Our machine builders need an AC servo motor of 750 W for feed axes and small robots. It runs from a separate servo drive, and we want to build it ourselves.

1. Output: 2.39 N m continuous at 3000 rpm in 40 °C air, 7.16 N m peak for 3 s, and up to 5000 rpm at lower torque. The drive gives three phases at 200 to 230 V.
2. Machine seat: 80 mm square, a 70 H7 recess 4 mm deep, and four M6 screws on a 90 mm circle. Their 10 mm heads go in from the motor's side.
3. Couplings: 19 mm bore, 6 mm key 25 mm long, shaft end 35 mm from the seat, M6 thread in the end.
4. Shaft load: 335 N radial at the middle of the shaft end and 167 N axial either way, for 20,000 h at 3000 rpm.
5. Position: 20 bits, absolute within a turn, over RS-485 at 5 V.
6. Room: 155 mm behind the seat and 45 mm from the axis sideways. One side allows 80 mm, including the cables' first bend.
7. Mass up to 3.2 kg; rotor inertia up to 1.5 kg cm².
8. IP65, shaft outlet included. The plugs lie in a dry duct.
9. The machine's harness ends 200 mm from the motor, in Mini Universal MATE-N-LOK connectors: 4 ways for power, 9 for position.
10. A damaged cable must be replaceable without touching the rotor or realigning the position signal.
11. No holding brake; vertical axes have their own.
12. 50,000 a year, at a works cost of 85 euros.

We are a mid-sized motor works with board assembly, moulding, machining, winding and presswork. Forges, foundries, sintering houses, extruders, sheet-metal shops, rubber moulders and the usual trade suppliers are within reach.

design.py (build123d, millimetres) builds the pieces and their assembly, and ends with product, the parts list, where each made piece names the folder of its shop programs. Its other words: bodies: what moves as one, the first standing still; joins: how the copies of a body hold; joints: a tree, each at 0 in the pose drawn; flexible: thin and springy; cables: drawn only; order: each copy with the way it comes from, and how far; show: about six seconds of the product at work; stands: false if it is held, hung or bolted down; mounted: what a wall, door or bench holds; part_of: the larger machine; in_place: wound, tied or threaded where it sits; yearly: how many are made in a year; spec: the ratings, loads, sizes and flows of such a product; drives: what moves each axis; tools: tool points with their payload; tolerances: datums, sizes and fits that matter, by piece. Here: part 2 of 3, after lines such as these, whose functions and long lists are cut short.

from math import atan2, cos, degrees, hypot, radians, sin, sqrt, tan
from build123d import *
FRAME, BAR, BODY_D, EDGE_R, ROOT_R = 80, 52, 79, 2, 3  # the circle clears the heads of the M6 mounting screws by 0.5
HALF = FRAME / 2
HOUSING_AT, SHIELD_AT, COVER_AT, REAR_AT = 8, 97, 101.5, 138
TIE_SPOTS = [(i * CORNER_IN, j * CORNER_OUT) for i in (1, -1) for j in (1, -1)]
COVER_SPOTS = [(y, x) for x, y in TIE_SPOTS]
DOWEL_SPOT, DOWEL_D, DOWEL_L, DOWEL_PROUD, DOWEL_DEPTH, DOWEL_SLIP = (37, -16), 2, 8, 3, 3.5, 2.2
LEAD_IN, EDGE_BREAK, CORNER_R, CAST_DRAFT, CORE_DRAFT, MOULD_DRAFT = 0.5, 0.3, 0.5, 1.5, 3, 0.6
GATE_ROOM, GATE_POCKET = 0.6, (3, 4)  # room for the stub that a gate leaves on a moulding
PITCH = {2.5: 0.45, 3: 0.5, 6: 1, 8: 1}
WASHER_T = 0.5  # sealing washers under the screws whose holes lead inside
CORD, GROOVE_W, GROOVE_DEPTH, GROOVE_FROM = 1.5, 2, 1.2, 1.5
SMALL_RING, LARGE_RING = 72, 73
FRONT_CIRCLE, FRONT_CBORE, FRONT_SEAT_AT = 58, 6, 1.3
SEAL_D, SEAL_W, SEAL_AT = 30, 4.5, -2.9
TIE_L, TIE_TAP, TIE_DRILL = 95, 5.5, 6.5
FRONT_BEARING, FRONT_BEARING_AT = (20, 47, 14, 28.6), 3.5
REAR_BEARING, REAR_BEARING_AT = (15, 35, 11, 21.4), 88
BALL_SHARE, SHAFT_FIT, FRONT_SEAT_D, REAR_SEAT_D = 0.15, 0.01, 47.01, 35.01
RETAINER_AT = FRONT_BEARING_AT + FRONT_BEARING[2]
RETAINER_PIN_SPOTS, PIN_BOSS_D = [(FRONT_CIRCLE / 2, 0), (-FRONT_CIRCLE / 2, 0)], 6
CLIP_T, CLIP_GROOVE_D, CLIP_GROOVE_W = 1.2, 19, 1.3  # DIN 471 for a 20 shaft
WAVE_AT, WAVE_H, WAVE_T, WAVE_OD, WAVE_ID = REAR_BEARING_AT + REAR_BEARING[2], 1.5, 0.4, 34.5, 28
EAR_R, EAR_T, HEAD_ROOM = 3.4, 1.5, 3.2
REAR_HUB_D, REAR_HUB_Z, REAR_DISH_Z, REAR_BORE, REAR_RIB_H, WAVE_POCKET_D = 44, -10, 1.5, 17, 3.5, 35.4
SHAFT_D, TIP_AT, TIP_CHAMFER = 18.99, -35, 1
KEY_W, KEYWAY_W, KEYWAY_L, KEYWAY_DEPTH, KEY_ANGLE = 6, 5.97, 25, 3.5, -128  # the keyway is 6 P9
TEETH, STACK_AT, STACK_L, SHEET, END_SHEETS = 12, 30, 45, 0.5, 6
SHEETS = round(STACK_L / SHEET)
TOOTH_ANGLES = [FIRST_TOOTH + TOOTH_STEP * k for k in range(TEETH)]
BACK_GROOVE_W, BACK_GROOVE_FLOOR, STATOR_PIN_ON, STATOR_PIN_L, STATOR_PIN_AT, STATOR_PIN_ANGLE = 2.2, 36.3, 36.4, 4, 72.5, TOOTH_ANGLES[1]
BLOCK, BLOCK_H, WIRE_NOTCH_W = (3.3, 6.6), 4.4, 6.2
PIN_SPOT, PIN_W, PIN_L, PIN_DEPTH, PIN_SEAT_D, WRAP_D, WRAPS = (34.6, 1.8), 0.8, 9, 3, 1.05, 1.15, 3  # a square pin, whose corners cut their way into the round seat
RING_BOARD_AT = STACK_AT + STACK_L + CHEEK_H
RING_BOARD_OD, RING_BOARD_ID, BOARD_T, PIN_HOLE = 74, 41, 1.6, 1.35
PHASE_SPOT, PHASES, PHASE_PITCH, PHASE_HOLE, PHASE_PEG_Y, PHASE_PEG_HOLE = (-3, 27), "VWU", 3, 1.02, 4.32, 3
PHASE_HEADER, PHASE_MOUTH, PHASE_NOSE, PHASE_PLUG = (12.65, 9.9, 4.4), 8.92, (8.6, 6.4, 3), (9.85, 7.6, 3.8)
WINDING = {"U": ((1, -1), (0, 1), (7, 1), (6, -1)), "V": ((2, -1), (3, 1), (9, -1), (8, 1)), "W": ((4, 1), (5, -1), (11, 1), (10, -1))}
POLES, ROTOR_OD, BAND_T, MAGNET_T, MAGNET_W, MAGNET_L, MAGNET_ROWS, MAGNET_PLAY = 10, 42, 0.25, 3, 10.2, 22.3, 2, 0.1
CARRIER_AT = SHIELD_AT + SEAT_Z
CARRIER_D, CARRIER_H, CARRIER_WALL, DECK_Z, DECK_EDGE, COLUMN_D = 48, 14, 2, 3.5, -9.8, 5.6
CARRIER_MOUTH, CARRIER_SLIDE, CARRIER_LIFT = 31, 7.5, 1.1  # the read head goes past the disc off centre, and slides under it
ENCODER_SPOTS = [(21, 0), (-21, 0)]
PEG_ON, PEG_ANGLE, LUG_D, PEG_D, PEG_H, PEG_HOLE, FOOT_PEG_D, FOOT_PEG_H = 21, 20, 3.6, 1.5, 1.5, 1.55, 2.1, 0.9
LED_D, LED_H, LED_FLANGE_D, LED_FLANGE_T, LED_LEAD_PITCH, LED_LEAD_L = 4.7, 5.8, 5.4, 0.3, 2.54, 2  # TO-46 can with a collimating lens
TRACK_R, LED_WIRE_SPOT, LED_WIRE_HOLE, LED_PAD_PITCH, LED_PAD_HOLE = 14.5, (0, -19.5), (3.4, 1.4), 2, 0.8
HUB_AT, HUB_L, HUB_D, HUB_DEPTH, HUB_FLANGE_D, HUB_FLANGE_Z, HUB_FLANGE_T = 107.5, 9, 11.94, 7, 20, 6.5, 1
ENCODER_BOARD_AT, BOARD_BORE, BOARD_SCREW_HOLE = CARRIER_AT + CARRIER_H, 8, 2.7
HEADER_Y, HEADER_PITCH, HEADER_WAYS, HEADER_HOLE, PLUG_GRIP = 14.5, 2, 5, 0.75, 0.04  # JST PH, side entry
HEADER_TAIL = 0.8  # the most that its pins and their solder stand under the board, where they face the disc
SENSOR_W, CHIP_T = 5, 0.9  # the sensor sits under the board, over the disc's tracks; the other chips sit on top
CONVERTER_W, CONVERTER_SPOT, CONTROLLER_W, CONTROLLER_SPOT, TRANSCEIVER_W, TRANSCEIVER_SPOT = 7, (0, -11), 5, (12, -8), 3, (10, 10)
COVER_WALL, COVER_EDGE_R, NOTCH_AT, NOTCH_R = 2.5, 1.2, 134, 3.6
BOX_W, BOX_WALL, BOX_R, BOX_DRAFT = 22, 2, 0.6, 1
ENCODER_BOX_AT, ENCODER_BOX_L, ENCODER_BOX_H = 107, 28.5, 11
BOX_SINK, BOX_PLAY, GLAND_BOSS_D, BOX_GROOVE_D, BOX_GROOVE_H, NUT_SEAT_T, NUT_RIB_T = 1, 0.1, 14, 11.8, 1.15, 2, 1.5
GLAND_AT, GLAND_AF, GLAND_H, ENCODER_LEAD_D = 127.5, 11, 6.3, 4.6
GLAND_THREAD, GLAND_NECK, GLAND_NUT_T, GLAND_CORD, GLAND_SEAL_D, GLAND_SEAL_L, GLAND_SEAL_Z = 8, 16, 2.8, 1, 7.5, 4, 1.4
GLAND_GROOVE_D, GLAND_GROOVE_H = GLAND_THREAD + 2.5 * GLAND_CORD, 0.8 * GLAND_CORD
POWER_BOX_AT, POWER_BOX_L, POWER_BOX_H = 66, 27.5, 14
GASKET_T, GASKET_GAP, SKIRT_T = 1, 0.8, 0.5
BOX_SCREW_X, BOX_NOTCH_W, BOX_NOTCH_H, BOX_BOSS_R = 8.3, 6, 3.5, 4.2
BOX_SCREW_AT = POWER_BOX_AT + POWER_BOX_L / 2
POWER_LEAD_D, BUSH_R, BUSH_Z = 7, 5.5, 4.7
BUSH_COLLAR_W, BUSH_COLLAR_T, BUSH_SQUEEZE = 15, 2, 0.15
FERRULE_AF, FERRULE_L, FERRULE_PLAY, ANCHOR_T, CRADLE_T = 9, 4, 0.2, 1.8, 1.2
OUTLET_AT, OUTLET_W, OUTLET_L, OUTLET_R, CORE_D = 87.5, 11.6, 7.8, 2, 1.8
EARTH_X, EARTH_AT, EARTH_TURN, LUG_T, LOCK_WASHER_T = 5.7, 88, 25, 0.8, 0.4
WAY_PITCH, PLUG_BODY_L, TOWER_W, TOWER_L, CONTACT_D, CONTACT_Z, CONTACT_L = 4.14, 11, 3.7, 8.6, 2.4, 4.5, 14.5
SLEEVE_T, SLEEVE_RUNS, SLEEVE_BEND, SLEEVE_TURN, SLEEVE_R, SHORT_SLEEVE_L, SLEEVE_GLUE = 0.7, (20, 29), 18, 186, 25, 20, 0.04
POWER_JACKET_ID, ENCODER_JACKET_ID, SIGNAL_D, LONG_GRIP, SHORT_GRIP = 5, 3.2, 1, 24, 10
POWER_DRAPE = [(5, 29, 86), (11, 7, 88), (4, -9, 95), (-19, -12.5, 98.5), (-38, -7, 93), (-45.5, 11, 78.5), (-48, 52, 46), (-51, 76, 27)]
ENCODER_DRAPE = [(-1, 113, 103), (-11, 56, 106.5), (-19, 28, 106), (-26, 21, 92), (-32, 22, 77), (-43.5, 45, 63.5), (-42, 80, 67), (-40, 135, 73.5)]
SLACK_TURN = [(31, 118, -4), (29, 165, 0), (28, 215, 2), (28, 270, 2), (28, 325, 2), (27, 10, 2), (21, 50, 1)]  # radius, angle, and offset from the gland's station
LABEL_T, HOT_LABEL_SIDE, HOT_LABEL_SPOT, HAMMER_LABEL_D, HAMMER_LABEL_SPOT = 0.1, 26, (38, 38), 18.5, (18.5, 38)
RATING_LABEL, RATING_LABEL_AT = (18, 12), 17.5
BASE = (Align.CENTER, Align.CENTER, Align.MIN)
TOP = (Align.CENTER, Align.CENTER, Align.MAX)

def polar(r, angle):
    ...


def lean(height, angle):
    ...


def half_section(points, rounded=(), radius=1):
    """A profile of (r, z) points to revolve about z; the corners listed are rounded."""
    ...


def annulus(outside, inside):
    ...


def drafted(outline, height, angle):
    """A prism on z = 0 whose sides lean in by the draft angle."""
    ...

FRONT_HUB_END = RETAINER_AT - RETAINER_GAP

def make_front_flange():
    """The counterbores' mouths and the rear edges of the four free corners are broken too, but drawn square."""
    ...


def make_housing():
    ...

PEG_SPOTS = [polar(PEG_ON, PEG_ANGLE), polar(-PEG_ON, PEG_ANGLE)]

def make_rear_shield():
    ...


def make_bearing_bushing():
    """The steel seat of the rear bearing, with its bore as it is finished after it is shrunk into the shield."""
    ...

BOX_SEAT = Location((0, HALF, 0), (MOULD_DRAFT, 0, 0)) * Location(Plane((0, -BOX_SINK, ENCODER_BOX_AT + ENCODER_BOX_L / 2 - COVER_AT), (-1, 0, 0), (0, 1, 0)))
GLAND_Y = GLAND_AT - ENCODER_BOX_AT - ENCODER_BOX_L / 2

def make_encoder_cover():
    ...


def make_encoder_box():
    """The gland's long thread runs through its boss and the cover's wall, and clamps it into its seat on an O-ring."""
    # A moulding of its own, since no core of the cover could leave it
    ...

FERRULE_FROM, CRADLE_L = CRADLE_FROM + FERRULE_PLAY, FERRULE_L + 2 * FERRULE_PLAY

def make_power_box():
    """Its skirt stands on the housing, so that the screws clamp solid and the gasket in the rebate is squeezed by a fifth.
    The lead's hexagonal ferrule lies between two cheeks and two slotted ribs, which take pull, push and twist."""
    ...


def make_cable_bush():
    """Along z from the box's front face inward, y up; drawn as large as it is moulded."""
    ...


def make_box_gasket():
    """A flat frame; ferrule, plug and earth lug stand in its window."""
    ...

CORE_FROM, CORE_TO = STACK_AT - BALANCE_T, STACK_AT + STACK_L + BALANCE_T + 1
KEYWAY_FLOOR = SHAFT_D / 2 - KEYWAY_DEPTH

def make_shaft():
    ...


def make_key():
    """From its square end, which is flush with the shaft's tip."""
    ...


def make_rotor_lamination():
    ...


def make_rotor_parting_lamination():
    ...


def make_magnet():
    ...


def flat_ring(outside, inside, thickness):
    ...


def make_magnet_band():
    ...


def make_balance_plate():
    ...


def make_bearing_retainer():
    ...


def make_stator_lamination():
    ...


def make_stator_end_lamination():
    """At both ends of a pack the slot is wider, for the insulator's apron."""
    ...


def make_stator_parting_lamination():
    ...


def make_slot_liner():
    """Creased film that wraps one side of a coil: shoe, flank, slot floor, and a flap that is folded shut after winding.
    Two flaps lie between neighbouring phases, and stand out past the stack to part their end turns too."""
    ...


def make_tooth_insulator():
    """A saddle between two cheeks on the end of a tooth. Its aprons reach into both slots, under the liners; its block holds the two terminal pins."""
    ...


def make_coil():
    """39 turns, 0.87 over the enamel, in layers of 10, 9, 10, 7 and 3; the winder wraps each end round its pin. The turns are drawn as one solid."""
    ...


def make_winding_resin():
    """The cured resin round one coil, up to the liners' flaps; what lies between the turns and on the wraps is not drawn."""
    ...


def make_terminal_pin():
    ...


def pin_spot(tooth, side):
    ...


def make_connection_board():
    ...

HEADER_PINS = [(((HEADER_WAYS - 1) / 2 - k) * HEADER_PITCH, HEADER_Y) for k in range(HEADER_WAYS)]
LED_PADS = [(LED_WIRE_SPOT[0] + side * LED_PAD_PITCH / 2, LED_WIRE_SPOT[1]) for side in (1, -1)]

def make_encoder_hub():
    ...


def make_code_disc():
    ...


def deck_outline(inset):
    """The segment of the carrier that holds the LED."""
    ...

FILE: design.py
def make_encoder_carrier():
    """A C that opens toward the board's header, with a deck for the LED. Two columns take the screws; two pegs locate the board, and one clocks it in the shield's seat.
    A flat on its back keeps the gate's stub off the seat's rim."""
    with BuildPart() as carrier:
        with BuildSketch():
            Circle(CARRIER_D / 2)
        extrude(amount=CARRIER_H, taper=MOULD_DRAFT)
        with BuildSketch(Plane.XY.offset(CARRIER_H)) as room:
            Circle(CARRIER_D / 2 - CARRIER_WALL)
            for on, angle, width in ((ENCODER_SPOTS[0][0], 0, COLUMN_D), (PEG_ON, PEG_ANGLE, LUG_D)):
                with PolarLocations(on + width / 2, 2, angle):
                    SlotOverall(2 * width, width, mode=Mode.SUBTRACT)
            fillet([v for v in room.vertices() if hypot(v.X, v.Y) > CARRIER_D / 2 - CARRIER_WALL - 0.01], CORNER_R)
            Rectangle(CARRIER_MOUTH, CARRIER_D, align=(Align.CENTER, Align.MIN))
        extrude(amount=-CARRIER_H, taper=MOULD_DRAFT, mode=Mode.SUBTRACT)
        add(drafted(deck_outline(CARRIER_WALL / 4), DECK_Z + CARRIER_WALL, MOULD_DRAFT))
        add(drafted(deck_outline(CARRIER_WALL), DECK_Z, BOX_DRAFT), mode=Mode.SUBTRACT)
        with BuildSketch():
            with Locations((0, GATE_ROOM - CARRIER_D / 2)):
                Rectangle(CARRIER_D, CARRIER_WALL, align=(Align.CENTER, Align.MAX))
        extrude(amount=CARRIER_H, taper=-MOULD_DRAFT, mode=Mode.SUBTRACT)
        with BuildSketch():
            with Locations((0, -TRACK_R)):
                Circle((LED_D + BOX_PLAY) / 2)
            with Locations(LED_WIRE_SPOT):
                SlotOverall(*LED_WIRE_HOLE)
        extrude(amount=DECK_Z + CARRIER_WALL, mode=Mode.SUBTRACT)
        with BuildSketch(Plane.XY.offset(CARRIER_H)):
            with Locations(*ENCODER_SPOTS):
                Circle(BOARD_SCREW_HOLE / 2)
        extrude(amount=-CARRIER_H, taper=-MOULD_DRAFT, mode=Mode.SUBTRACT)
        with Locations(*[(x, y, CARRIER_H) for x, y in PEG_SPOTS]):
            Cylinder(PEG_D / 2, PEG_H, align=BASE)
        with Locations(PEG_SPOTS[0]):
            Cylinder(FOOT_PEG_D / 2, FOOT_PEG_H, align=TOP)
        levels = carrier.edges().group_by(Axis.Z)
        chamfer(levels[0] + levels[-1], EDGE_BREAK)
    return carrier.part


def make_encoder_board():
    with BuildPart() as board:
        extrude(annulus(CARRIER_D, BOARD_BORE), BOARD_T)
        for spots, d in ((ENCODER_SPOTS, BOARD_SCREW_HOLE), (PEG_SPOTS, PEG_HOLE), (HEADER_PINS, HEADER_HOLE), (LED_PADS, LED_PAD_HOLE)):
            with Locations(*spots):
                Hole(d / 2)
    return board.part


# ---------------------------------------------------------------- bought parts
def make_cap_screw(d, length):
    head, socket = {2.5: (4.5, 2), 3: (5.5, 2.5)}[d]
    with BuildPart() as screw:
        Cylinder(head / 2, d, align=BASE)
        chamfer(screw.edges().sort_by(Axis.Z)[-1], d / 10)
        Cylinder(d / 2, length, align=TOP)
        chamfer(screw.edges().sort_by(Axis.Z)[0], d / 10)
        with BuildSketch(Plane.XY.offset(d)):
            RegularPolygon(socket / 2, 6, major_radius=False)
        extrude(amount=-d / 2, mode=Mode.SUBTRACT)
    return screw.part


def make_pan_screw(d, length):
    head, height = {2.5: (5, 2.1), 3: (5.6, 2.4)}[d]
    with BuildPart() as screw:
        Cylinder(head / 2, height, align=BASE)
        fillet(screw.edges().sort_by(Axis.Z)[-1], height / 2)
        Cylinder(d / 2, length, align=TOP)
        chamfer(screw.edges().sort_by(Axis.Z)[0], d / 10)
        with BuildSketch(Plane.XY.offset(height)):
            Rectangle(d, d / 4)
            Rectangle(d / 4, d)
        extrude(amount=-d / 2, mode=Mode.SUBTRACT)
    return screw.part


def make_dowel(length=DOWEL_L):
    """From its plain end; the three ridges of the grooved half are drawn as a slightly larger round."""
    with BuildPart() as dowel:
        Cylinder(DOWEL_D / 2, length, align=BASE)
        with Locations((0, 0, length / 2)):
            Cylinder(DOWEL_D / 2 + 0.03, length / 2, align=BASE)
        chamfer([dowel.edges().sort_by(Axis.Z)[k] for k in (0, -1)], DOWEL_D / 10)
    return dowel.part


def make_inner_ring(bore, outside, width, shoulder):
    with BuildPart() as ring:
        extrude(annulus(shoulder, bore), width)
        chamfer([e for e in ring.edges().filter_by(GeomType.CIRCLE) if e.radius < bore / 2 + 0.1], LEAD_IN)
        with Locations((0, 0, width / 2)):
            Torus((outside + bore) / 4, BALL_SHARE * (outside - bore) + 0.02, mode=Mode.SUBTRACT)
    return ring.part


def make_outer_ring(bore, outside, width, shoulder):
    """The outer ring with both shields; the row of balls is drawn as one ring."""
    with BuildPart() as ring:
        extrude(annulus(outside, outside + bore - shoulder + 2), width)
        chamfer([e for e in ring.edges().filter_by(GeomType.CIRCLE) if e.radius > outside / 2 - 0.1], LEAD_IN)
        for z in (EDGE_BREAK, width - EDGE_BREAK - LEAD_IN):
            extrude(Pos(0, 0, z) * annulus(outside - 2, shoulder + 0.2), LEAD_IN)
        with Locations((0, 0, width / 2)):
            Torus((outside + bore) / 4, BALL_SHARE * (outside - bore))
    return ring.part


def make_circlip():
    with BuildPart() as clip:
        with BuildSketch():
            with Locations((0, -0.6)):
                Circle(11.5)
            with GridLocations(5, 0, 2, 1), Locations((0, 11.1)):
                Circle(2)
                Circle(1, mode=Mode.SUBTRACT)
            Circle(CLIP_GROOVE_D / 2, mode=Mode.SUBTRACT)
            Rectangle(1.6, FRONT_BEARING[0], align=(Align.CENTER, Align.MIN), mode=Mode.SUBTRACT)
        extrude(amount=CLIP_T)
    return clip.part


def make_wave_washer():
    """Three waves, as fitted; it is 3 high when free and presses with about 90 N."""
    rise = (WAVE_H - WAVE_T) / 2
    rims = [Edge.make_spline([Vector(*polar(d / 2, a), rise * (1 + cos(radians(3 * a)))) for a in range(0, 360, 10)], periodic=True) for d in (WAVE_OD, WAVE_ID)]
    with BuildPart() as washer:
        add(Solid.extrude(Face.make_surface_from_curves(*rims), (0, 0, WAVE_T)))
    return washer.part


def make_shaft_seal():
    """The rim with its oversize, the groove, and the lip, which is drawn a little into the shaft."""
    r, lip = SEAL_D / 2 + 0.1, FRONT_BEARING[0] / 2 - 0.15
    with BuildPart() as seal:
        revolve(half_section([(r, 0), (r, SEAL_W - 0.4), (r - 0.4, SEAL_W), (lip + 1, SEAL_W), (lip + 0.8, 2.2), (lip, 1.4), (lip, 1), (lip + 0.7, 0.2),
                              (lip + 2, 0.2), (lip + 2.2, 3.2), (r - 2, 3.2), (r - 2, 0)]), Axis.Z)
    return seal.part


def make_o_ring(bore, cord=CORD):
    with BuildPart() as ring:
        Torus((bore + cord) / 2, cord / 2)
    return ring.part


def make_gland():
    """Body and cap nut are drawn as one, with the room for the seal between them."""
    with BuildPart() as gland:
        Cylinder(GLAND_AF / 2 - 0.1, GLAND_H, align=BASE)
        fillet(gland.edges().sort_by(Axis.Z)[-1], 1)
        with BuildSketch(Plane.XY.offset(2)):
            RegularPolygon(GLAND_AF / 2, 6, major_radius=False, rotation=30)
        extrude(amount=2.5)
        extrude(annulus(GLAND_GROOVE_D, GLAND_THREAD), GLAND_GROOVE_H, mode=Mode.SUBTRACT)
        Cylinder(GLAND_THREAD / 2, GLAND_NECK, align=TOP)
        Hole(ENCODER_LEAD_D / 2 + EDGE_BREAK)
        with Locations((0, 0, GLAND_SEAL_Z)):
            Cylinder(GLAND_SEAL_D / 2, GLAND_SEAL_L, align=BASE, mode=Mode.SUBTRACT)
    return gland.part


def make_gland_nut():
    with BuildPart() as nut:
        with BuildSketch():
            RegularPolygon(GLAND_AF / 2, 6, major_radius=False, rotation=30)
            Circle(GLAND_THREAD / 2, mode=Mode.SUBTRACT)
        extrude(amount=GLAND_NUT_T)
    return nut.part


def make_front_washer():
    return flat_ring(5.5, 3.1, WASHER_T)


def make_box_washer():
    return flat_ring(4.8, 2.6, WASHER_T)


def make_lock_washer():
    return flat_ring(6, 3.2, LOCK_WASHER_T)


def make_ferrule():
    """As crimped into the jacket by a hexagon die."""
    with BuildPart() as ferrule:
        with BuildSketch():
            RegularPolygon(FERRULE_AF / 2, 6, major_radius=False, rotation=30)
            Circle(POWER_LEAD_D / 2 - 2 * BUSH_SQUEEZE, mode=Mode.SUBTRACT)
        extrude(amount=FERRULE_L)
        chamfer(ferrule.edges().filter_by(Plane.XY).filter_by(GeomType.LINE), EDGE_BREAK)
    return ferrule.part


def make_gland_seal():
    """Squeezed between the gland and the lead, and drawn that far into both."""
    return flat_ring(GLAND_SEAL_D + 4 * BUSH_SQUEEZE, ENCODER_LEAD_D - 2 * BUSH_SQUEEZE, GLAND_SEAL_L - 2 * EDGE_BREAK)


def make_earth_lug():
    with BuildPart() as lug:
        with BuildSketch():
            Circle(2.8)
            Rectangle(3, 4, align=(Align.CENTER, Align.MAX))
            Circle(1.6, mode=Mode.SUBTRACT)
        extrude(amount=LUG_T)
        with BuildSketch(Plane.XZ.offset(3.2)):
            with Locations((0, 1.4)):
                add(annulus(2.8, CORE_D))
        extrude(amount=2.6)
    return lug.part


def make_led():
    """From the underside of its flange; the lens in the can's top makes the light parallel."""
    with BuildPart() as led:
        Cylinder(LED_D / 2, LED_H - 1.3, align=BASE)
        with Locations((0, 0, LED_H - 2.3)):
            Sphere(2.3)
        Cylinder(LED_FLANGE_D / 2, LED_FLANGE_T, align=BASE)
        with GridLocations(LED_LEAD_PITCH, 0, 2, 1):
            Cylinder(0.23, LED_LEAD_L, align=TOP)
    return led.part


def make_phase_header():
    """On the board's top at z = 0, from its middle pin, with its mouth toward +y and the catch for the plug's latch on top."""
    height, inward = PHASE_HEADER[2], (Align.CENTER, Align.MAX, Align.CENTER)
    with BuildPart() as header:
        with Locations((0, PHASE_MOUTH, height / 2)):
            Box(*PHASE_HEADER, align=inward)
            chamfer(header.edges().filter_by(Axis.Z).group_by(Axis.Y)[-1], 1)
            Box(*PHASE_NOSE, align=inward, mode=Mode.SUBTRACT)
        with BuildSketch(Plane.YZ):
            with Locations((PHASE_MOUTH, height)):
                Polygon((-3, 0), (-0.5, 0), (-2.4, 0.8), (-3, 0.8), align=None)
        extrude(amount=0.7, both=True)
        with GridLocations(PHASE_PITCH, 0, len(PHASES), 1):
            Box(0.64, 0.64, 2 * BOARD_T, align=TOP)
        with Locations((0, PHASE_PEG_Y)):
            Cylinder(PHASE_PEG_HOLE / 2 - 0.05, 2 * BOARD_T, align=TOP)
    return header.part


def make_phase_plug():
    """From the header's mouth, with the wires toward +y. Its keyed towers are drawn as one nose."""
    top = PHASE_HEADER[2] / 2
    with BuildPart() as plug:
        Box(*PHASE_NOSE, align=(Align.CENTER, Align.MAX, Align.CENTER))
        Box(*PHASE_PLUG, align=(Align.CENTER, Align.MIN, Align.CENTER))
        with BuildSketch(Plane.YZ):
            with Locations((0, top)):
                Polygon((1.5, -1), (2.7, -1), (2.7, 1), (7, 1.6), (7, 2.6), (-4.4, 1.8), (-4.4, 0.9), (-3.6, 0.3), (-3.1, 0.3), (-3.1, 1), (1.5, 1), align=None)
        extrude(amount=1.7, both=True)
        with BuildSketch(Plane.XZ.offset(-PHASE_PLUG[1])):
            with GridLocations(PHASE_PITCH, 0, len(PHASES), 1):
                Circle(CORE_D / 2 + BOX_PLAY)
        extrude(amount=PHASE_PLUG[1] / 2, mode=Mode.SUBTRACT)
    return plug.part


def make_chip(width):
    """A flat package without legs, from its soldered face."""
    with BuildPart() as chip:
        Box(width, width, CHIP_T, align=BASE)
    return chip.part


def make_board_header():
    """On the board's top at z = 0, its mouth toward +y. Its pins are 3.4 long as sold, and are drawn as cropped."""
    width = (HEADER_WAYS + 1) * HEADER_PITCH
    with BuildPart() as header:
        with Locations((0, 2.5)):
            Box(width, 7.6, 4.8, align=BASE)
        with Locations((0, 4, 0.6)):
            Box(width - 1.2, 5, 3.6, align=BASE, mode=Mode.SUBTRACT)
        with GridLocations(HEADER_PITCH, 0, HEADER_WAYS, 1):
            Cylinder(0.3, BOARD_T + HEADER_TAIL, align=TOP)
    return header.part


def make_board_plug():
    width = (HEADER_WAYS + 1) * HEADER_PITCH
    with BuildPart() as plug:
        Box(width - 1.2 + PLUG_GRIP, 6.8, 3.6, align=(Align.CENTER, Align.MIN, Align.CENTER))
        with Locations((0, 6.4)):
            Box(width, 0.8, 4.4)
        with BuildSketch(Plane.XZ.offset(-6.8)):
            with GridLocations(HEADER_PITCH, 0, HEADER_WAYS, 1):
                Circle(0.6)
        extrude(amount=3, mode=Mode.SUBTRACT)
    return plug.part


def plug_ways(rows):
    return [((i - (rows - 1) / 2) * WAY_PITCH, (j - (rows - 1) / 2) * WAY_PITCH) for i in range(rows) for j in range(rows)]


def make_plug(rows):
    """A square plug, from its rear face along z, with the latch on +y."""
    side = rows * WAY_PITCH + 1.2
    with BuildPart() as plug:
        with BuildSketch():
            RectangleRounded(side, side, 0.6)
        extrude(amount=PLUG_BODY_L)
        with BuildSketch():
            RectangleRounded(side, side + 3, 0.6)
        extrude(amount=1.6)
        with BuildSketch(Plane.XY.offset(PLUG_BODY_L)):
            with Locations(*plug_ways(rows)):
                RectangleRounded(TOWER_W, TOWER_W, 0.7)
        extrude(amount=TOWER_L)
        with BuildSketch(Plane.YZ):
            with Locations((side / 2, 0)):
                Polygon((0, 6), (1.6, 6), (1.6, 3), (2.8, 3), (2.8, 15.5), (1.8, 17), (0.4, 15), (0.4, 14), (1.6, 14), (1.6, 10.5), (0, 10.5), align=None)
        extrude(amount=TOWER_W / 2, both=True)
        with Locations(*plug_ways(rows)):
            Hole(CONTACT_D / 2)
    return plug.part


def make_contact(core):
    """A plain tube that is closed on its core, without its lances and crimp wings."""
    return flat_ring(CONTACT_D, core, CONTACT_L)


def sleeve_path():
    """The power lead's middle behind its plug: straight, a gentle bend, straight again."""
    first, second = SLEEVE_RUNS
    knee = Vector(0, 0, -first - lean(SLEEVE_R, SLEEVE_BEND / 2))
    onward = Vector(*polar(sin(radians(SLEEVE_BEND)), SLEEVE_TURN), -cos(radians(SLEEVE_BEND)))
    with BuildLine() as path:
        FilletPolyline((0, 0, 0), knee, knee + onward * (second + lean(SLEEVE_R, SLEEVE_BEND / 2)), radius=SLEEVE_R)
    return path.wire()


def make_power_sleeve():
    with BuildPart() as sleeve:
        sweep(annulus(POWER_LEAD_D + 2 * SLEEVE_T, POWER_LEAD_D + SLEEVE_GLUE), sleeve_path())
        revolve(half_section([(3.8, 0), (4.7, 0), (3.8, -8)]), Axis.Z)
    return sleeve.part


def make_encoder_sleeve():
    r = (ENCODER_LEAD_D + SLEEVE_GLUE) / 2
    inside = [(6.4, 0), (6.4, -1), (r, SHORT_GRIP - SHORT_SLEEVE_L), (r, -SHORT_SLEEVE_L)]
    with BuildPart() as sleeve:
        revolve(half_section([*inside, *[(x + SLEEVE_T, z) for x, z in inside[::-1]]]), Axis.Z)
    return sleeve.part


def make_hot_label():
    with BuildPart() as label:
        with BuildSketch() as outline:
            RegularPolygon(HOT_LABEL_SIDE / sqrt(3), 3, rotation=90)
            fillet(outline.vertices(), 1.5)
        extrude(amount=LABEL_T)
    return label.part


def make_hammer_label():
    with BuildPart() as label:
        Cylinder(HAMMER_LABEL_D / 2, LABEL_T, align=BASE)
    return label.part


def make_rating_label():
    with BuildPart() as label:
        with BuildSketch():
            RectangleRounded(*RATING_LABEL, 1)
        extrude(amount=LABEL_T)
    return label.part


# ---------------------------------------------------------------- places
MOTOR = Location(Plane((0, 0, HALF), (-1, 0, 0), (0, 1, 0)))
POWER_PLUG = Location((-63, 137, 89), (-45, 2, -103))
ENCODER_PLUG = Location((-31, 149, 45), (180, 15, 0))
FLIP = Rot(180, 0, 0)
ENCODER_WAYS = (7, 8, 5, 1, 3)


def at(station, spot=(0, 0), angle=0):
    return MOTOR * Location((*spot, station), (0, 0, angle))


def on_rotor(station, angle=0):
    return at(station, angle=KEY_ANGLE + angle)


def on_top(station, x=0, lift=0):
    return Location((x, station, FRAME + lift))


def on_side(station, height):
    return Location(Plane((-HALF, station, height), (0, -1, 0), (-1, 0, 0)))


STACK_MID_AT = STACK_AT + STACK_L / 2
GLAND = at(COVER_AT) * BOX_SEAT * Pos(0, GLAND_Y, ENCODER_BOX_H)
BOARD_PLUG = at(ENCODER_BOARD_AT + BOARD_T + 2.4, (0, HEADER_Y + 1.5))
LED = at(CARRIER_AT + DECK_Z - LED_FLANGE_T, (0, -TRACK_R))
PHASE_SOCKET = at(RING_BOARD_AT + BOARD_T, PHASE_SPOT) * Pos(0, PHASE_MOUTH, PHASE_HEADER[2] / 2)
BUSH = at(POWER_BOX_AT, (0, HALF + GASKET_GAP + BUSH_Z))
EARTH = on_top(EARTH_AT, -EARTH_X) * Rot(0, 0, EARTH_TURN)
BOX_SCREW_SEATS = [on_top(BOX_SCREW_AT, x, POWER_BOX_H - BOX_NOTCH_H) for x in (BOX_SCREW_X, -BOX_SCREW_X)]
FRONT_SPOTS = [polar(FRONT_CIRCLE / 2, 45 + 90 * k) for k in range(4)]


def world(place, *point):
    return Plane(place).from_local_coords(point)


def lead_path(corners):
    """Lines and arcs: each corner is rounded over nearly half of its shorter leg."""
    points = [Vector(p) for p in corners]
    with BuildLine() as path:
        start = points[0]
        for before, corner, after in zip(points, points[1:], points[2:]):
            inward, onward = corner - before, after - corner
            reach = 0.47 * min(inward.length, onward.length)
            arc = corner - inward.normalized() * reach, corner + onward.normalized() * reach
            Line(start, arc[0])
            TangentArc(*arc, tangent=inward)
            start = arc[1]
        Line(start, points[-1])
    return path.wire()


def power_path():
    sleeve = sleeve_path()
    mouth, way = sleeve @ 1, sleeve % 1
    return lead_path([world(BUSH, 0, 0, FERRULE_FROM + FERRULE_L), world(BUSH, 0, 0, -12), *POWER_DRAPE, world(POWER_PLUG, *(mouth + way * 14)), world(POWER_PLUG, *(mouth - way * LONG_GRIP))])


def encoder_path():
    return lead_path([world(GLAND, 0, 0, -GLAND_NECK - 1), world(GLAND, 0, 0, GLAND_H + 6), *ENCODER_DRAPE,
                      world(ENCODER_PLUG, 0, 0, -SHORT_SLEEVE_L - 8), world(ENCODER_PLUG, 0, 0, SHORT_GRIP - SHORT_SLEEVE_L)])


def make_jacket(path, outside, inside):
    """A lead's jacket alone: its cores run through it as cables, and filler and screen are left out."""
    with BuildPart() as jacket:
        with BuildSketch(Plane(path @ 0, z_dir=path % 0)):
            add(annulus(outside, inside))
        sweep(path=path)
    return jacket.part


if __name__ == "__main__":
    stator_lamination, end_lamination, parting_lamination, rotor_lamination = make_stator_lamination(), make_stator_end_lamination(), make_stator_parting_lamination(), make_rotor_lamination()
    insulator, liner, coil, resin, terminal_pin = make_tooth_insulator(), make_slot_liner(), make_coil(), make_winding_resin(), make_terminal_pin()
    magnet, balance_plate, dowel, small_ring = make_magnet(), make_balance_plate(), make_dowel(), make_o_ring(SMALL_RING)
    contact, signal_contact = make_contact(CORE_D), make_contact(SIGNAL_D)
    front_screw, tie_screw, cover_screw = make_cap_screw(3, 20), make_pan_screw(3, TIE_L), make_cap_screw(3, 40)
    box_screw, encoder_screw, front_washer, box_washer = make_cap_screw(2.5, 14), make_pan_screw(2.5, 20), make_front_washer(), make_box_washer()
    groove = GROOVE_FROM + GROOVE_W / 2
    assembly = Compound(children=[
        at(HOUSING_AT) * make_housing(),  # Housing-1
        at(0) * make_front_flange(),  # Front flange-1
        at(SHIELD_AT) * make_rear_shield(),  # Rear shield-1
        at(COVER_AT) * make_encoder_cover(),  # Encoder cover-1
        at(COVER_AT) * BOX_SEAT * make_encoder_box(),  # Encoder box-1
        GLAND * make_gland(),  # Cable gland-1
        GLAND * Pos(0, 0, GLAND_SEAL_Z + EDGE_BREAK) * make_gland_seal(),  # Gland seal-1
        GLAND * Pos(0, 0, GLAND_GROOVE_H / 2) * make_o_ring(GLAND_THREAD, GLAND_CORD),  # Gland O-ring-1
        GLAND * Pos(0, 0, BOX_GROOVE_H / 2 - ENCODER_BOX_H) * make_o_ring(GLAND_THREAD),  # Box O-ring-1
        GLAND * Pos(0, 0, -ENCODER_BOX_H - NUT_SEAT_T - GLAND_NUT_T) * make_gland_nut(),  # Gland nut-1
        on_top(BOX_SCREW_AT) * make_power_box(),  # Power box-1
        on_top(BOX_SCREW_AT) * make_box_gasket(),  # Box gasket-1
        at(POWER_BOX_AT, (0, HALF + GASKET_GAP)) * make_cable_bush(),  # Cable bush-1
        BUSH * Pos(0, 0, FERRULE_FROM) * make_ferrule(),  # Lead ferrule-1
        *[seat * box_washer for seat in BOX_SCREW_SEATS],  # Box washer
        *[seat * Pos(0, 0, WASHER_T) * box_screw for seat in BOX_SCREW_SEATS],  # Box screw
        EARTH * make_lock_washer(),  # Earth washer-1
        EARTH * Pos(0, 0, LOCK_WASHER_T) * make_earth_lug(),  # Earth lug-1
        EARTH * Pos(0, 0, LOCK_WASHER_T + LUG_T) * make_pan_screw(3, 4),  # Earth screw-1
        *[at(SHIELD_AT + EAR_T, spot) * tie_screw for spot in TIE_SPOTS],  # Tie screw
        *[at(NOTCH_AT, spot) * cover_screw for spot in COVER_SPOTS],  # Cover screw
        *[at(FRONT_SEAT_AT, spot) * FLIP * front_washer for spot in FRONT_SPOTS],  # Front washer
        *[at(FRONT_SEAT_AT - WASHER_T, spot) * FLIP * front_screw for spot in FRONT_SPOTS],  # Front screw
        at(HOUSING_AT - DOWEL_PROUD, DOWEL_SPOT) * dowel,  # Dowel-1
        at(SHIELD_AT + DOWEL_PROUD, DOWEL_SPOT) * FLIP * dowel,  # Dowel-2
        *[at(FRONT_HUB_END + DOWEL_PROUD, spot) * FLIP * dowel for spot in RETAINER_PIN_SPOTS],  # Dowel
        at(STATOR_PIN_AT, angle=STATOR_PIN_ANGLE) * Location((STATOR_PIN_ON, 0, 0), (0, 90, 0)) * make_dowel(STATOR_PIN_L),  # Stator pin-1
        *[at(station + groove) * small_ring for station in (HOUSING_AT, COVER_AT)],  # End O-ring
        at(SHIELD_AT - groove) * make_o_ring(LARGE_RING),  # Shield O-ring-1
        at(SEAL_AT) * make_shaft_seal(),  # Shaft seal-1
        at(FRONT_BEARING_AT) * make_outer_ring(*FRONT_BEARING),  # Front bearing outer ring-1
        at(FRONT_BEARING_AT) * make_inner_ring(*FRONT_BEARING),  # Front bearing inner ring-1
        at(REAR_BEARING_AT) * make_outer_ring(*REAR_BEARING),  # Rear bearing outer ring-1
        at(REAR_BEARING_AT) * make_inner_ring(*REAR_BEARING),  # Rear bearing inner ring-1
        at(SHIELD_AT + REAR_HUB_Z) * make_bearing_bushing(),  # Bearing bushing-1
        at(RETAINER_AT) * make_bearing_retainer(),  # Bearing retainer-1
        at(WAVE_AT) * make_wave_washer(),  # Wave washer-1
        on_rotor(0) * make_shaft(),  # Shaft-1
        on_rotor(TIP_AT) * Pos(KEYWAY_FLOOR, 0, 0) * make_key(),  # Key-1
        on_rotor(FRONT_BEARING_AT - CLIP_T) * make_circlip(),  # Circlip-1

        *[on_rotor(station) * balance_plate for station in (CORE_FROM, STACK_AT + STACK_L)],  # Balance plate
        *[on_rotor(STACK_AT + n * SHEET) * rotor_lamination for n in range(SHEETS - 1)],  # Rotor lamination
        on_rotor(STACK_AT + STACK_L - SHEET) * make_rotor_parting_lamination(),  # Rotor parting lamination-1
        *[on_rotor(STACK_AT + row * (STACK_L - MAGNET_L), k * 360 / POLES) * magnet for row in range(MAGNET_ROWS) for k in range(POLES)],  # Magnet
        on_rotor(STACK_AT) * make_magnet_band(),  # Magnet band-1
        *[at(STACK_AT + n * SHEET, angle=a) * stator_lamination for a in TOOTH_ANGLES for n in range(END_SHEETS, SHEETS - END_SHEETS)],  # Stator lamination
        *[at(STACK_AT + n * SHEET, angle=a) * end_lamination for a in TOOTH_ANGLES for n in (*range(END_SHEETS), *range(SHEETS - END_SHEETS, SHEETS - 1))],  # Stator end lamination
        *[at(STACK_AT + STACK_L - SHEET, angle=a) * parting_lamination for a in TOOTH_ANGLES],  # Stator parting lamination
        *[at(STACK_MID_AT, angle=a) * Rot(over, 0, 0) * liner for a in TOOTH_ANGLES for over in (0, 180)],  # Slot liner
        *[at(STACK_MID_AT, angle=a) * Rot(over, 0, 0) * Pos(0, 0, STACK_L / 2) * insulator for a in TOOTH_ANGLES for over in (0, 180)],  # Tooth insulator
        *[at(STACK_MID_AT, angle=a) * coil for a in TOOTH_ANGLES],  # Coil
        *[at(STACK_MID_AT, angle=a) * resin for a in TOOTH_ANGLES],  # Winding resin
        *[at(STACK_AT + STACK_L + BLOCK_H - PIN_DEPTH, pin_spot(k, side), TOOTH_ANGLES[k]) * terminal_pin for k in range(TEETH) for side in (1, -1)],  # Terminal pin
        at(RING_BOARD_AT) * make_connection_board(),  # Connection board-1
        at(RING_BOARD_AT + BOARD_T, PHASE_SPOT) * make_phase_header(),  # Phase header-1
        PHASE_SOCKET * make_phase_plug(),  # Phase plug-1
        at(CARRIER_AT) * make_encoder_carrier(),  # Encoder carrier-1
        LED * make_led(),  # Encoder LED-1
        on_rotor(HUB_AT) * make_encoder_hub(),  # Encoder hub-1
        on_rotor(HUB_AT + HUB_FLANGE_Z + HUB_FLANGE_T) * make_code_disc(),  # Code disc-1
        on_rotor(HUB_AT + HUB_L) * make_cap_screw(3, 10),  # Hub screw-1
        at(ENCODER_BOARD_AT) * make_encoder_board(),  # Encoder board-1
        at(ENCODER_BOARD_AT, (0, -TRACK_R)) * FLIP * make_chip(SENSOR_W),  # Encoder sensor-1
        at(ENCODER_BOARD_AT + BOARD_T, CONVERTER_SPOT) * make_chip(CONVERTER_W),  # Encoder converter-1
        at(ENCODER_BOARD_AT + BOARD_T, CONTROLLER_SPOT) * make_chip(CONTROLLER_W),  # Encoder controller-1
        at(ENCODER_BOARD_AT + BOARD_T, TRANSCEIVER_SPOT) * make_chip(TRANSCEIVER_W),  # Encoder transceiver-1
        at(ENCODER_BOARD_AT + BOARD_T, (0, HEADER_Y)) * make_board_header(),  # Board header-1
        BOARD_PLUG * make_board_plug(),  # Board plug-1
        *[at(ENCODER_BOARD_AT + BOARD_T, spot) * encoder_screw for spot in ENCODER_SPOTS],  # Encoder screw
        Location() * make_jacket(power_path(), POWER_LEAD_D, POWER_JACKET_ID),  # Power lead-1
        Location() * make_jacket(encoder_path(), ENCODER_LEAD_D, ENCODER_JACKET_ID),  # Encoder lead-1
        POWER_PLUG * make_plug(2),  # Power plug-1
        POWER_PLUG * make_power_sleeve(),  # Power sleeve-1
        ENCODER_PLUG * make_plug(3),  # Encoder plug-1
        ENCODER_PLUG * make_encoder_sleeve(),  # Encoder sleeve-1
        *[POWER_PLUG * Pos(*way, CONTACT_Z) * contact for way in plug_ways(2)],  # Contact
        *[ENCODER_PLUG * Pos(*plug_ways(3)[k], CONTACT_Z) * signal_contact for k in ENCODER_WAYS],  # Signal contact
        on_side(*HOT_LABEL_SPOT) * make_hot_label(),  # Hot surface label-1
        on_side(*HAMMER_LABEL_SPOT) * make_hammer_label(),  # No hammer label-1
        on_top(RATING_LABEL_AT) * make_rating_label(),  # Rating label-1
    ])


def copies(name, count, first=1):
    return [f"{name}-{n}" for n in range(first, first + count)]


def made(folder, material, finish):
    return {"folder": folder, "material": material, "finish": finish}


def through(place, point, way):
    """A cable's point and direction, given on a placed piece."""
    return ["frame", list(world(place, *point)), list((world(place, *way) - place.position).normalized())]


def laid_in(path, first, last):
    """A core's points along its jacket: it keeps its distance from the middle and twists evenly from the first point to the last."""
    steps = round(path.length / 7)
    spots, ways = [path @ (k / steps) for k in range(steps + 1)], [path % (k / steps) for k in range(steps + 1)]
    sides = [first - spots[0]]
    for way in ways[1:]:
        sides.append((sides[-1] - way * sides[-1].dot(way)).normalized() * sides[0].length)
    wanted = last - spots[-1]
    twist = degrees(atan2(sides[-1].cross(wanted).dot(ways[-1]), sides[-1].dot(wanted)))
    return [["frame", list(p + side.rotate(Axis((0, 0, 0), way), twist * k / steps)), list(way)] for k, (p, side, way) in enumerate(zip(spots, sides, ways))]


def cable(d, colour, points):
    return {"d": d, "finish": f"{colour} plastic", "through": points}


def round_axis(r, angle, station, sense=1):
    """A cable's point on a circle about the shaft."""
    return through(MOTOR, (*polar(r, angle), station), (*polar(sense, angle + 90), 0))


def power_cores():
    """U, V and W from the plug in the box, and earth from its lug beside it, each to its contact in the lead's plug."""
    path, sleeve, cores = power_path(), sleeve_path(), []
    for name, colour, angle in (("U", "red", 0), ("W", "black", 90), ("V", "white", 180), ("PE", "green", 270)):
        x, y = polar(CORE_D * 0.72, angle)
        if name in WINDING:
            across = (PHASES.index(name) - 1) * PHASE_PITCH
            inner = [through(PHASE_SOCKET, (across, PHASE_PLUG[1] - 2, 0), (0, 1, 0)), through(PHASE_SOCKET, (across, PHASE_PLUG[1], 0), (0, 1, 0)),
                     through(BUSH, (0.7 * across - 1, 2.5 + y, BOX_SCREW_AT + 2 - POWER_BOX_AT), (-0.1 * across + 0.3, 0, -1))]
        else:
            inner = [through(EARTH, (0, z, LOCK_WASHER_T + 1.4), (0, -1, 0)) for z in (-4, -6)]
        way = polar(WAY_PITCH / sqrt(2), 45 - angle)
        near = (0.43 * way[0], 0.43 * way[1])
        knee = [through(POWER_PLUG, sleeve @ t + Vector(*near), -(sleeve % t)) for t in (0.45, 0.35, 0.15)]
        lay = laid_in(path, world(BUSH, x, y, FERRULE_FROM + FERRULE_L), Vector(*knee[0][1]))
        cores.append(cable(CORE_D, colour, [*inner, *lay, *knee, through(POWER_PLUG, (*way, 0.5), (0, 0, 1)), through(POWER_PLUG, (*way, CONTACT_Z + 3), (0, 0, 1))]))
    return cores


def encoder_cores():
    """5 V, 0 V, A, B and the screen's drain from the board's plug to the lead's plug, and the LED's two wires. One turn of slack lets the cover come off."""
    path, cores = encoder_path(), []
    for n, ((x, _), k, colour) in enumerate(zip(HEADER_PINS, ENCODER_WAYS, ("red", "black", "blue", "white", "grey"))):
        way = plug_ways(3)[k]
        lay = laid_in(path, world(GLAND, *polar(SIGNAL_D, 72 * n), -GLAND_NECK - 1), world(ENCODER_PLUG, *way, 0))
        slack = [round_axis(r + 0.55 * x, a, GLAND_AT + dz) for r, a, dz in SLACK_TURN]
        cores.append(cable(SIGNAL_D, colour, [through(BOARD_PLUG, (x, 4.5, 0), (0, 1, 0)), through(BOARD_PLUG, (x, 8, 0), (0, 1, 0)), *slack, *lay,
                                              through(ENCODER_PLUG, (*way, 0), (0, 0, 1)), through(ENCODER_PLUG, (*way, CONTACT_Z + 3), (0, 0, 1))]))
    for (x, y), side, colour in zip(LED_PADS, (1, -1), ("black", "red")):
        cores.append(cable(0.7, colour, [through(LED, (side * LED_LEAD_PITCH / 2, -0.3, 0.5 - LED_LEAD_L), (0, -1, 0)), through(MOTOR, (x, y, CARRIER_AT + DECK_Z), (0, 0, 1)),
                                         through(MOTOR, (x, y, ENCODER_BOARD_AT), (0, 0, 1))]))
    return cores


FRONT, REAR, ABOVE, SIDE = [0, -1, 0], [0, 1, 0], [0, 0, 1], [-1, 0, 0]


def put(names, way=None, travel=None):
    return {"put": [names] if isinstance(names, str) else names, **({"from": list(way), "travel": travel} if way else {})}


def outward(angle):
    return [-cos(radians(angle)), 0, sin(radians(angle))]


def tooth_parts(k):
    """A tooth's sheets from front to rear, its liners, its insulators (the rear one first), its pins and its coil."""
    middle, ends = [copies(name, count, k * count + 1) for name, count in (("Stator lamination", SHEETS - 2 * END_SHEETS), ("Stator end lamination", 2 * END_SHEETS - 1))]
    sheets = [*ends[:END_SHEETS], *middle, *ends[END_SHEETS:], f"Stator parting lamination-{k + 1}"]
    return sheets, *[copies(name, 2, 2 * k + 1) for name in ("Slot liner", "Tooth insulator", "Terminal pin")], f"Coil-{k + 1}"


def pack_steps(name, sheets):
    """What the stamping die does: each blank is pressed on the one before, and the pack leaves the press as one part."""
    return {"group": name, "steps": [put(sheets[0]), *[put(sheet, REAR, 5) for sheet in sheets[1:]]]}


def pack_joins(sheets):
    return [[a, b, "press"] for a, b in zip(sheets, sheets[1:])]


def tooth_steps(k):
    sheets, liners, insulators, pins, winding = tooth_parts(k)
    return [pack_steps(f"pack {k + 1}", sheets), {"group": f"tooth {k + 1}", "steps": [
        put(f"@pack {k + 1}"), put(insulators[0], REAR, 10), put(insulators[1], FRONT, 10), put(pins, REAR, 8),
        put(liners[0], outward(TOOTH_ANGLES[k] + 90), 10), put(liners[1], outward(TOOTH_ANGLES[k] - 90), 10), {"put": [winding], "in_place": "wound"}]}]


def tooth_joins(k):
    sheets, liners, insulators, pins, winding = tooth_parts(k)
    middle = SHEETS // 2
    return [*pack_joins(sheets), *[[winding, insulator, "tie"] for insulator in insulators],
            *[join for pin in pins for join in ([pin, insulators[0], "press"], [winding, pin, "solder"], [pin, "Connection board-1", "solder"])],
            *[[RESIN[k], name, "glue"] for name in (winding, *liners)], [insulators[0], sheets[-1], "glue"], [insulators[1], sheets[0], "glue"],  # the resin creeps under them
            [sheets[middle], tooth_parts((k + 1) % TEETH)[0][middle], "weld"]]


CORE, MAGNETS, RESIN = [*copies("Rotor lamination", SHEETS - 1), "Rotor parting lamination-1"], copies("Magnet", POLES * MAGNET_ROWS), copies("Winding resin", TEETH)
POWER_WAY, ENCODER_WAY = list(-Plane(POWER_PLUG).z_dir), list(-Plane(ENCODER_PLUG).z_dir)
GLAND_WAY, INTO_BOX = list(Plane(GLAND).z_dir), list(-Plane(GLAND).z_dir)
LOAD_SPOT = [0, TIP_AT / 2, HALF]
BLACK, PAINT = "#2b2b2e plastic", "#28282b paint"

product = {
    "name": "750 W AC servo motor, 80 mm flange",
    "yearly": 50000,
    "pieces": {
        "Housing": made("housing", "aluminium 6063-T6", PAINT),
        "Front flange": made("front_flange", "aluminium A380", "aluminium"),
        "Rear shield": made("rear_shield", "aluminium A380", PAINT),
        "Encoder cover": made("encoder_cover", "PBT-GF30 V0", BLACK),
        "Encoder box": made("encoder_box", "PBT-GF30 V0", BLACK),
        "Power box": made("power_box", "PBT-GF30 V0", BLACK),
        "Box gasket": made("box_gasket", "rubber NBR", "black rubber"),
        "Cable bush": made("cable_bush", "rubber NBR", "black rubber"),
        "Shaft": made("shaft", "steel C45", "steel"),
        "Bearing retainer": made("bearing_retainer", "mild steel S235", "zinc steel"),
        "Bearing bushing": made("bearing_bushing", "structural steel S355", "steel"),
        "Balance plate": made("balance_plate", "brass C260", "brass"),
        "Rotor lamination": made("rotor_lamination", "electrical steel M400-50A", "steel"),
        "Rotor parting lamination": made("rotor_parting_lamination", "electrical steel M400-50A", "steel"),
        "Stator lamination": made("stator_lamination", "electrical steel M400-50A", "steel"),
        "Stator end lamination": made("stator_end_lamination", "electrical steel M400-50A", "steel"),
        "Stator parting lamination": made("stator_parting_lamination", "electrical steel M400-50A", "steel"),
        "Tooth insulator": made("tooth_insulator", "PBT-GF30 V0", "#e6dcc0 plastic"),
        "Connection board": made("connection_board", "FR4", "green plastic"),
        "Encoder carrier": made("encoder_carrier", "PPS-GF40", "black plastic"),
        "Encoder hub": made("encoder_hub", "aluminium 6061-T6", "aluminium"),
        "Encoder board": made("encoder_board", "FR4", "green plastic"),
        "Coil": {"bought": "enamelled copper winding wire 0.8 mm, grade 2, class F, 4.7 m for 39 turns", "material": "copper", "finish": "copper", "grams": 21.5},
        "Winding resin": {"bought": "epoxy impregnating resin, class F", "material": "epoxy", "finish": "clear", "grams": 1.9},
        "Terminal pin": {"bought": f"tinned square bobbin pin {PIN_W} x {PIN_W} x {PIN_L}", "material": "brass C260", "finish": "tin", "grams": 0.05},
        "Phase header": {"bought": "Micro-Fit+ right-angle header, 3 ways, 600 V 13 A", "material": "PA6", "finish": "black plastic", "grams": 0.8},
        "Phase plug": {"bought": "Micro-Fit+ latching plug with contacts for 0.75 mm2, 3 ways, 600 V 13 A", "material": "PA6", "finish": "black plastic", "grams": 0.8},
        "Slot liner": {"bought": "creased polyester slot insulation 0.25 mm, class F", "material": "PET", "finish": "white plastic", "grams": 0.48},
        "Magnet": {"bought": "NdFeB arc magnet N42SH 22.3 x 10.2 x 3, nickel plated", "material": "NdFeB", "finish": "nickel", "grams": 4.8},
        "Magnet band": {"bought": "resin-impregnated glass banding tape 0.25 mm", "material": "glass fibre", "finish": "#d8cf9a plastic", "grams": 3},
        "Front bearing outer ring": {"bought": "BEARING 6204"},
        "Front bearing inner ring": {"bought": "BEARING 6204"},
        "Rear bearing outer ring": {"bought": "BEARING 6202"},
        "Rear bearing inner ring": {"bought": "BEARING 6202"},
        "Circlip": {"bought": "circlip DIN 471 20 x 1.2", "material": "spring steel", "finish": "blackened steel", "grams": 1.3, "flexible": True},
        "Wave washer": {"bought": "wave spring washer 34.5 x 28 x 0.4, free height 3, for a 35 bearing", "material": "spring steel", "finish": "blackened steel", "grams": 1, "flexible": True},
        "Shaft seal": {"bought": "radial shaft seal 20 x 30 x 4.5 FKM", "material": "rubber FKM", "finish": "#3a2a28 rubber", "grams": 4},
        "End O-ring": {"bought": f"ORING {SMALL_RING}x{CORD}"},
        "Shield O-ring": {"bought": f"ORING {LARGE_RING}x{CORD}"},
        "Key": {"bought": "parallel key DIN 6885 AB 6 x 6 x 25", "material": "steel C45", "finish": "steel", "grams": 6.8},
        "Dowel": {"bought": f"half-length grooved pin ISO 8745 {DOWEL_D} x {DOWEL_L}", "material": "free-cutting steel 11SMnPb30", "finish": "steel", "grams": 0.2},
        "Stator pin": {"bought": f"half-length grooved pin DIN 1472 {DOWEL_D} x {STATOR_PIN_L}", "material": "free-cutting steel 11SMnPb30", "finish": "steel", "grams": 0.1},
        "Tie screw": {"bought": f"pan head motor through screw M3 x {TIE_L}, 8.8", "material": "bolt steel 23MnB4", "finish": "zinc steel", "grams": 5.5,
                      "threads": [{"male": True, "d": 3, "pitch": PITCH[3], "from": [0, 0, 12 - TIE_L], "to": [0, 0, -TIE_L]}]},
        "Cover screw": {"bought": "ISO4762 M3x40", "finish": "zinc steel"},
        "Front screw": {"bought": "ISO4762 M3x20", "finish": "zinc steel"},
        "Box screw": {"bought": "ISO4762 M2.5x14", "finish": "zinc steel"},
        "Front washer": {"bought": "soft aluminium sealing washer 3.1 x 5.5 x 0.5", "material": "aluminium", "finish": "aluminium", "grams": 0.02},
        "Box washer": {"bought": "nylon sealing washer 2.6 x 4.8 x 0.5", "material": "PA6", "finish": "black plastic", "grams": 0.01},
        "Earth screw": {"bought": "ISO7045 M3x4", "finish": "zinc steel"},
        "Earth washer": {"bought": "serrated lock washer DIN 6798 A 3.2", "material": "spring steel", "finish": "zinc steel", "grams": 0.06},
        "Lead ferrule": {"bought": "hexagon crimp sleeve for 7 mm cable, 9 across flats, 4 long", "material": "brass C260", "finish": "brass", "grams": 1.3},
        "Hub screw": {"bought": "ISO4762 M3x10"},
        "Encoder screw": {"bought": "ISO7045 M2.5x20"},
        "Earth lug": {"bought": "crimp ring terminal M3, 0.75 mm2, tinned", "material": "copper", "finish": "tin", "grams": 0.22},
        "Cable gland": {"bought": "long-thread cable gland M8 x 1 for 3.5 to 5 mm cable, IP68", "material": "brass C360", "finish": "chrome", "grams": 6.5,
                        "threads": [{"male": True, "d": GLAND_THREAD, "pitch": PITCH[GLAND_THREAD], "from": [0, 0, 0], "to": [0, 0, -GLAND_NECK]}]},
        "Gland nut": {"bought": "gland lock nut M8 x 1, 11 across flats", "material": "brass C360", "finish": "nickel", "grams": 1.3,
                      "threads": [{"male": False, "d": GLAND_THREAD, "pitch": PITCH[GLAND_THREAD], "from": [0, 0, 0], "to": [0, 0, GLAND_NUT_T]}]},
        "Gland seal": {"bought": "sealing insert of the M8 cable gland", "material": "rubber NBR", "finish": "black rubber", "grams": 0.15},
        "Gland O-ring": {"bought": f"ORING {GLAND_THREAD}x{GLAND_CORD}"},
        "Box O-ring": {"bought": f"ORING {GLAND_THREAD}x{CORD}"},
        "Code disc": {"bought": "chrome-on-glass code disc 33 x 12 x 1, nonius tracks of 512 lines", "material": "glass", "finish": "clear", "grams": 1.7},
        "Encoder LED": {"bought": "collimated infrared encoder LED iC-TL85, TO-46 with lens, 850 nm, 50 mA", "material": "glass", "finish": "nickel", "grams": 0.3},
        "Encoder sensor": {"bought": "optical sensor for nonius tracks of 512 lines, with LED control, flat package 5 x 5 x 0.9", "material": "epoxy", "finish": "black plastic", "grams": 0.06},
        "Encoder converter": {"bought": "three-channel nonius converter, 13 bits per line, flat package 7 x 7 x 0.9", "material": "epoxy", "finish": "black plastic", "grams": 0.12},
        "Encoder controller": {"bought": "microcontroller with flash memory, flat package 5 x 5 x 0.9", "material": "epoxy", "finish": "black plastic", "grams": 0.06},
        "Encoder transceiver": {"bought": "RS-485 transceiver, 5 V, flat package 3 x 3 x 0.9", "material": "epoxy", "finish": "black plastic", "grams": 0.02},
        "Board header": {"bought": "JST S5B-PH-K header, 5 ways, 2 A", "material": "PA6", "finish": "white plastic", "grams": 0.4},
        "Board plug": {"bought": "JST PHR-5 plug with contacts, 2 A", "material": "PA6", "finish": "white plastic", "grams": 0.3},
        "Power lead": {"bought": "motor cable 4 x 0.75 mm2, 600 V, 7 mm, oil-resistant jacket", "material": "TPE", "finish": "#262628 rubber", "grams": 12},
        "Encoder lead": {"bought": "screened encoder cable 2 x 2 x 0.14 mm2, 4.6 mm", "material": "TPE", "finish": "#262628 rubber", "grams": 7},
        "Power plug": {"bought": "Mini Universal MATE-N-LOK plug, 4 ways, 600 V 9.5 A", "material": "PA6", "finish": BLACK, "grams": 1.5},
        "Encoder plug": {"bought": "Mini Universal MATE-N-LOK plug, 9 ways", "material": "PA6", "finish": BLACK, "grams": 3},
        "Contact": {"bought": "Mini Universal MATE-N-LOK crimp contact for AWG 20 to 16, 9.5 A", "material": "brass C260", "finish": "tin", "grams": 0.2},
        "Signal contact": {"bought": "Mini Universal MATE-N-LOK crimp contact for AWG 26 to 22", "material": "brass C260", "finish": "tin", "grams": 0.15},
        "Power sleeve": {"bought": "adhesive-lined heat-shrink sleeve 12/4, 60 long", "material": "polyolefin", "finish": "black rubber", "grams": 1},
        "Encoder sleeve": {"bought": "adhesive-lined heat-shrink sleeve 16/4, 20 long", "material": "polyolefin", "finish": "black rubber", "grams": 0.3},
        "Hot surface label": {"bought": "adhesive warning label ISO 7010 W017, 25 mm", "material": "PET", "finish": "#f2d00e plastic", "grams": 0.04},
        "No hammer label": {"bought": "adhesive prohibition label, 18.5 mm", "material": "PET", "finish": "#f1e9e6 plastic", "grams": 0.04},
        "Rating label": {"bought": "adhesive polyester label 18 x 12", "material": "PET", "finish": "#c4c4c4 plastic", "grams": 0.04},
    },
    "bodies": {
        "frame": ["Housing-1"],
        "rotor": ["Shaft-1", "Key-1", "Circlip-1", "Front bearing inner ring-1", "Rear bearing inner ring-1", *copies("Balance plate", 2), *CORE, *MAGNETS,
                  "Magnet band-1", "Encoder hub-1", "Code disc-1", "Hub screw-1"],
    },
    "joins": [
        *[join for k in range(TEETH) for join in tooth_joins(k)],
        [tooth_parts(0)[0][SHEETS // 2], "Housing-1", "press"],
        *pack_joins(CORE), *[[name, "Shaft-1", "press"] for name in (*CORE, *copies("Balance plate", 2), "Front bearing inner ring-1", "Rear bearing inner ring-1", "Key-1")],
        *[[name, f"Balance plate-{n // POLES + 1}", "glue"] for n, name in enumerate(MAGNETS)],
        *[["Magnet band-1", name, "glue"] for name in MAGNETS],
        ["Circlip-1", "Shaft-1", "snap"], ["Code disc-1", "Encoder hub-1", "glue"], ["Shaft seal-1", "Front flange-1", "press"],
        *[[name, "Housing-1", "press"] for name in (*copies("Dowel", 2), "Stator pin-1")], *[[name, "Front flange-1", "press"] for name in copies("Dowel", 2, 3)],
        ["Bearing bushing-1", "Rear shield-1", "press"], ["Encoder LED-1", "Encoder carrier-1", "glue"], ["Encoder board-1", "Encoder carrier-1", "glue"],
        ["Phase header-1", "Connection board-1", "solder"], ["Phase plug-1", "Phase header-1", "snap"],
        ["Board header-1", "Encoder board-1", "solder"], ["Board plug-1", "Board header-1", "press"],
        *[[f"Encoder {chip}-1", "Encoder board-1", "solder"] for chip in ("sensor", "converter", "controller", "transceiver")],
        # The contacts are crimped on the cores and latch in the plugs by lances; that takes a pull on a plug, not its sleeve
        *[[name, "Power plug-1", "press"] for name in copies("Contact", 4)], *[[name, "Encoder plug-1", "press"] for name in copies("Signal contact", 5)],
        ["Power lead-1", "Cable bush-1", "press"], ["Lead ferrule-1", "Power lead-1", "crimp"],
        ["Encoder lead-1", "Gland seal-1", "press"], ["Gland seal-1", "Cable gland-1", "press"],  # the gland's cap nut squeezes the seal
        *[[f"{lead} sleeve-1", f"{lead} {part}-1", "glue"] for lead in ("Power", "Encoder") for part in ("lead", "plug")],
        *[[f"{label} label-1", "Housing-1", "glue"] for label in ("Hot surface", "No hammer", "Rating")],
    ],
    "joints": [{"name": "shaft", "type": "hinge", "on": "frame", "moves": "rotor", "at": [0, FRONT_BEARING_AT + FRONT_BEARING[2] / 2, HALF], "axis": FRONT}],
    # About 0.56 N m/A: 4.3 A rated and 12.9 A peak. The speed is the rated 3000 rpm; with less torque it runs to 5000
    "drives": [{"joint": "shaft", "by": ["Coil-1", "Magnet-1"], "rated": 2.39, "peak": 7.16, "speed": 18000, "brake": False}],
    # Rails, both from the servo drive in its cabinet, which also has the fuses, the overload trip and the stop circuit:
    #   motor: three-phase PWM, 200 to 230 V, 4.3 A rated, 12.9 A for 3 s; power plug, 4 x 0.75 mm2, U V W to the latching plug on the connection board, earth to the lug on the housing
    #   encoder: 5 V, 0.15 A; encoder plug, two screened pairs (5 V and 0 V, RS-485 A and B) to the board's header, with a TVS array on A and B; the sensor regulates the LED's current, about 15 mA, by two wires
    "cables": [*power_cores(), *encoder_cores()],
    "order": [
        *[step for k in range(TEETH) for step in tooth_steps(k)],
        {"group": "connection board", "steps": [put("Connection board-1"), put("Phase header-1", REAR, 5)]},
        # The ring is welded on a mandrel in its bore, and gauged to 0 / +0.02 across its back; with the board soldered on, it is dipped in resin up to the board and baked
        {"group": "stator", "steps": [put("@tooth 1"), *[put(f"@tooth {k}", REAR, 70) for k in range(2, TEETH + 1)], put("@connection board", REAR, 10), {"put": RESIN, "in_place": "poured"}]},
        {"group": "front end", "steps": [
            put("Front flange-1"), put("End O-ring-1", REAR, 15), put(copies("Dowel", 2, 3), REAR, 10), put(["Front bearing inner ring-1", "Front bearing outer ring-1"], REAR, 20),
            put("Bearing retainer-1", REAR, 10), put(copies("Front washer", 4), FRONT, 8), put(copies("Front screw", 4), FRONT, 30)]},
        pack_steps("rotor pack", CORE),
        # The front end is pressed on by its bearing's inner ring, with a tube through the seal's bore
        {"group": "rotor", "steps": [
            put("Shaft-1"), put("Balance plate-1", REAR, 90), put("@rotor pack", REAR, 90), put("Balance plate-2", REAR, 45),
            *[put(name, outward(KEY_ANGLE + n * 360 / POLES), 10) for n, name in enumerate(MAGNETS)], {"put": ["Magnet band-1"], "in_place": "wound"},
            put(["Rear bearing inner ring-1", "Rear bearing outer ring-1"], REAR, 30), put("@front end", FRONT, 60), put("Circlip-1", FRONT, 45)]},
        # With the bushing shrunk in, the shield goes back on the lathe for the bearing's seat, and is washed before its rings go on
        {"group": "shield", "steps": [put("Rear shield-1"), put("Bearing bushing-1", FRONT, 15), put("Shield O-ring-1", FRONT, 15), put("End O-ring-2", REAR, 10), put("Wave washer-1", FRONT, 20)]},
        # The hub turns on a master taper, and the disc is nudged until its tracks run true within 0.003 under a microscope; then its glue is cured by light
        {"group": "disc", "steps": [put("Encoder hub-1"), put("Code disc-1", REAR, 5)]},
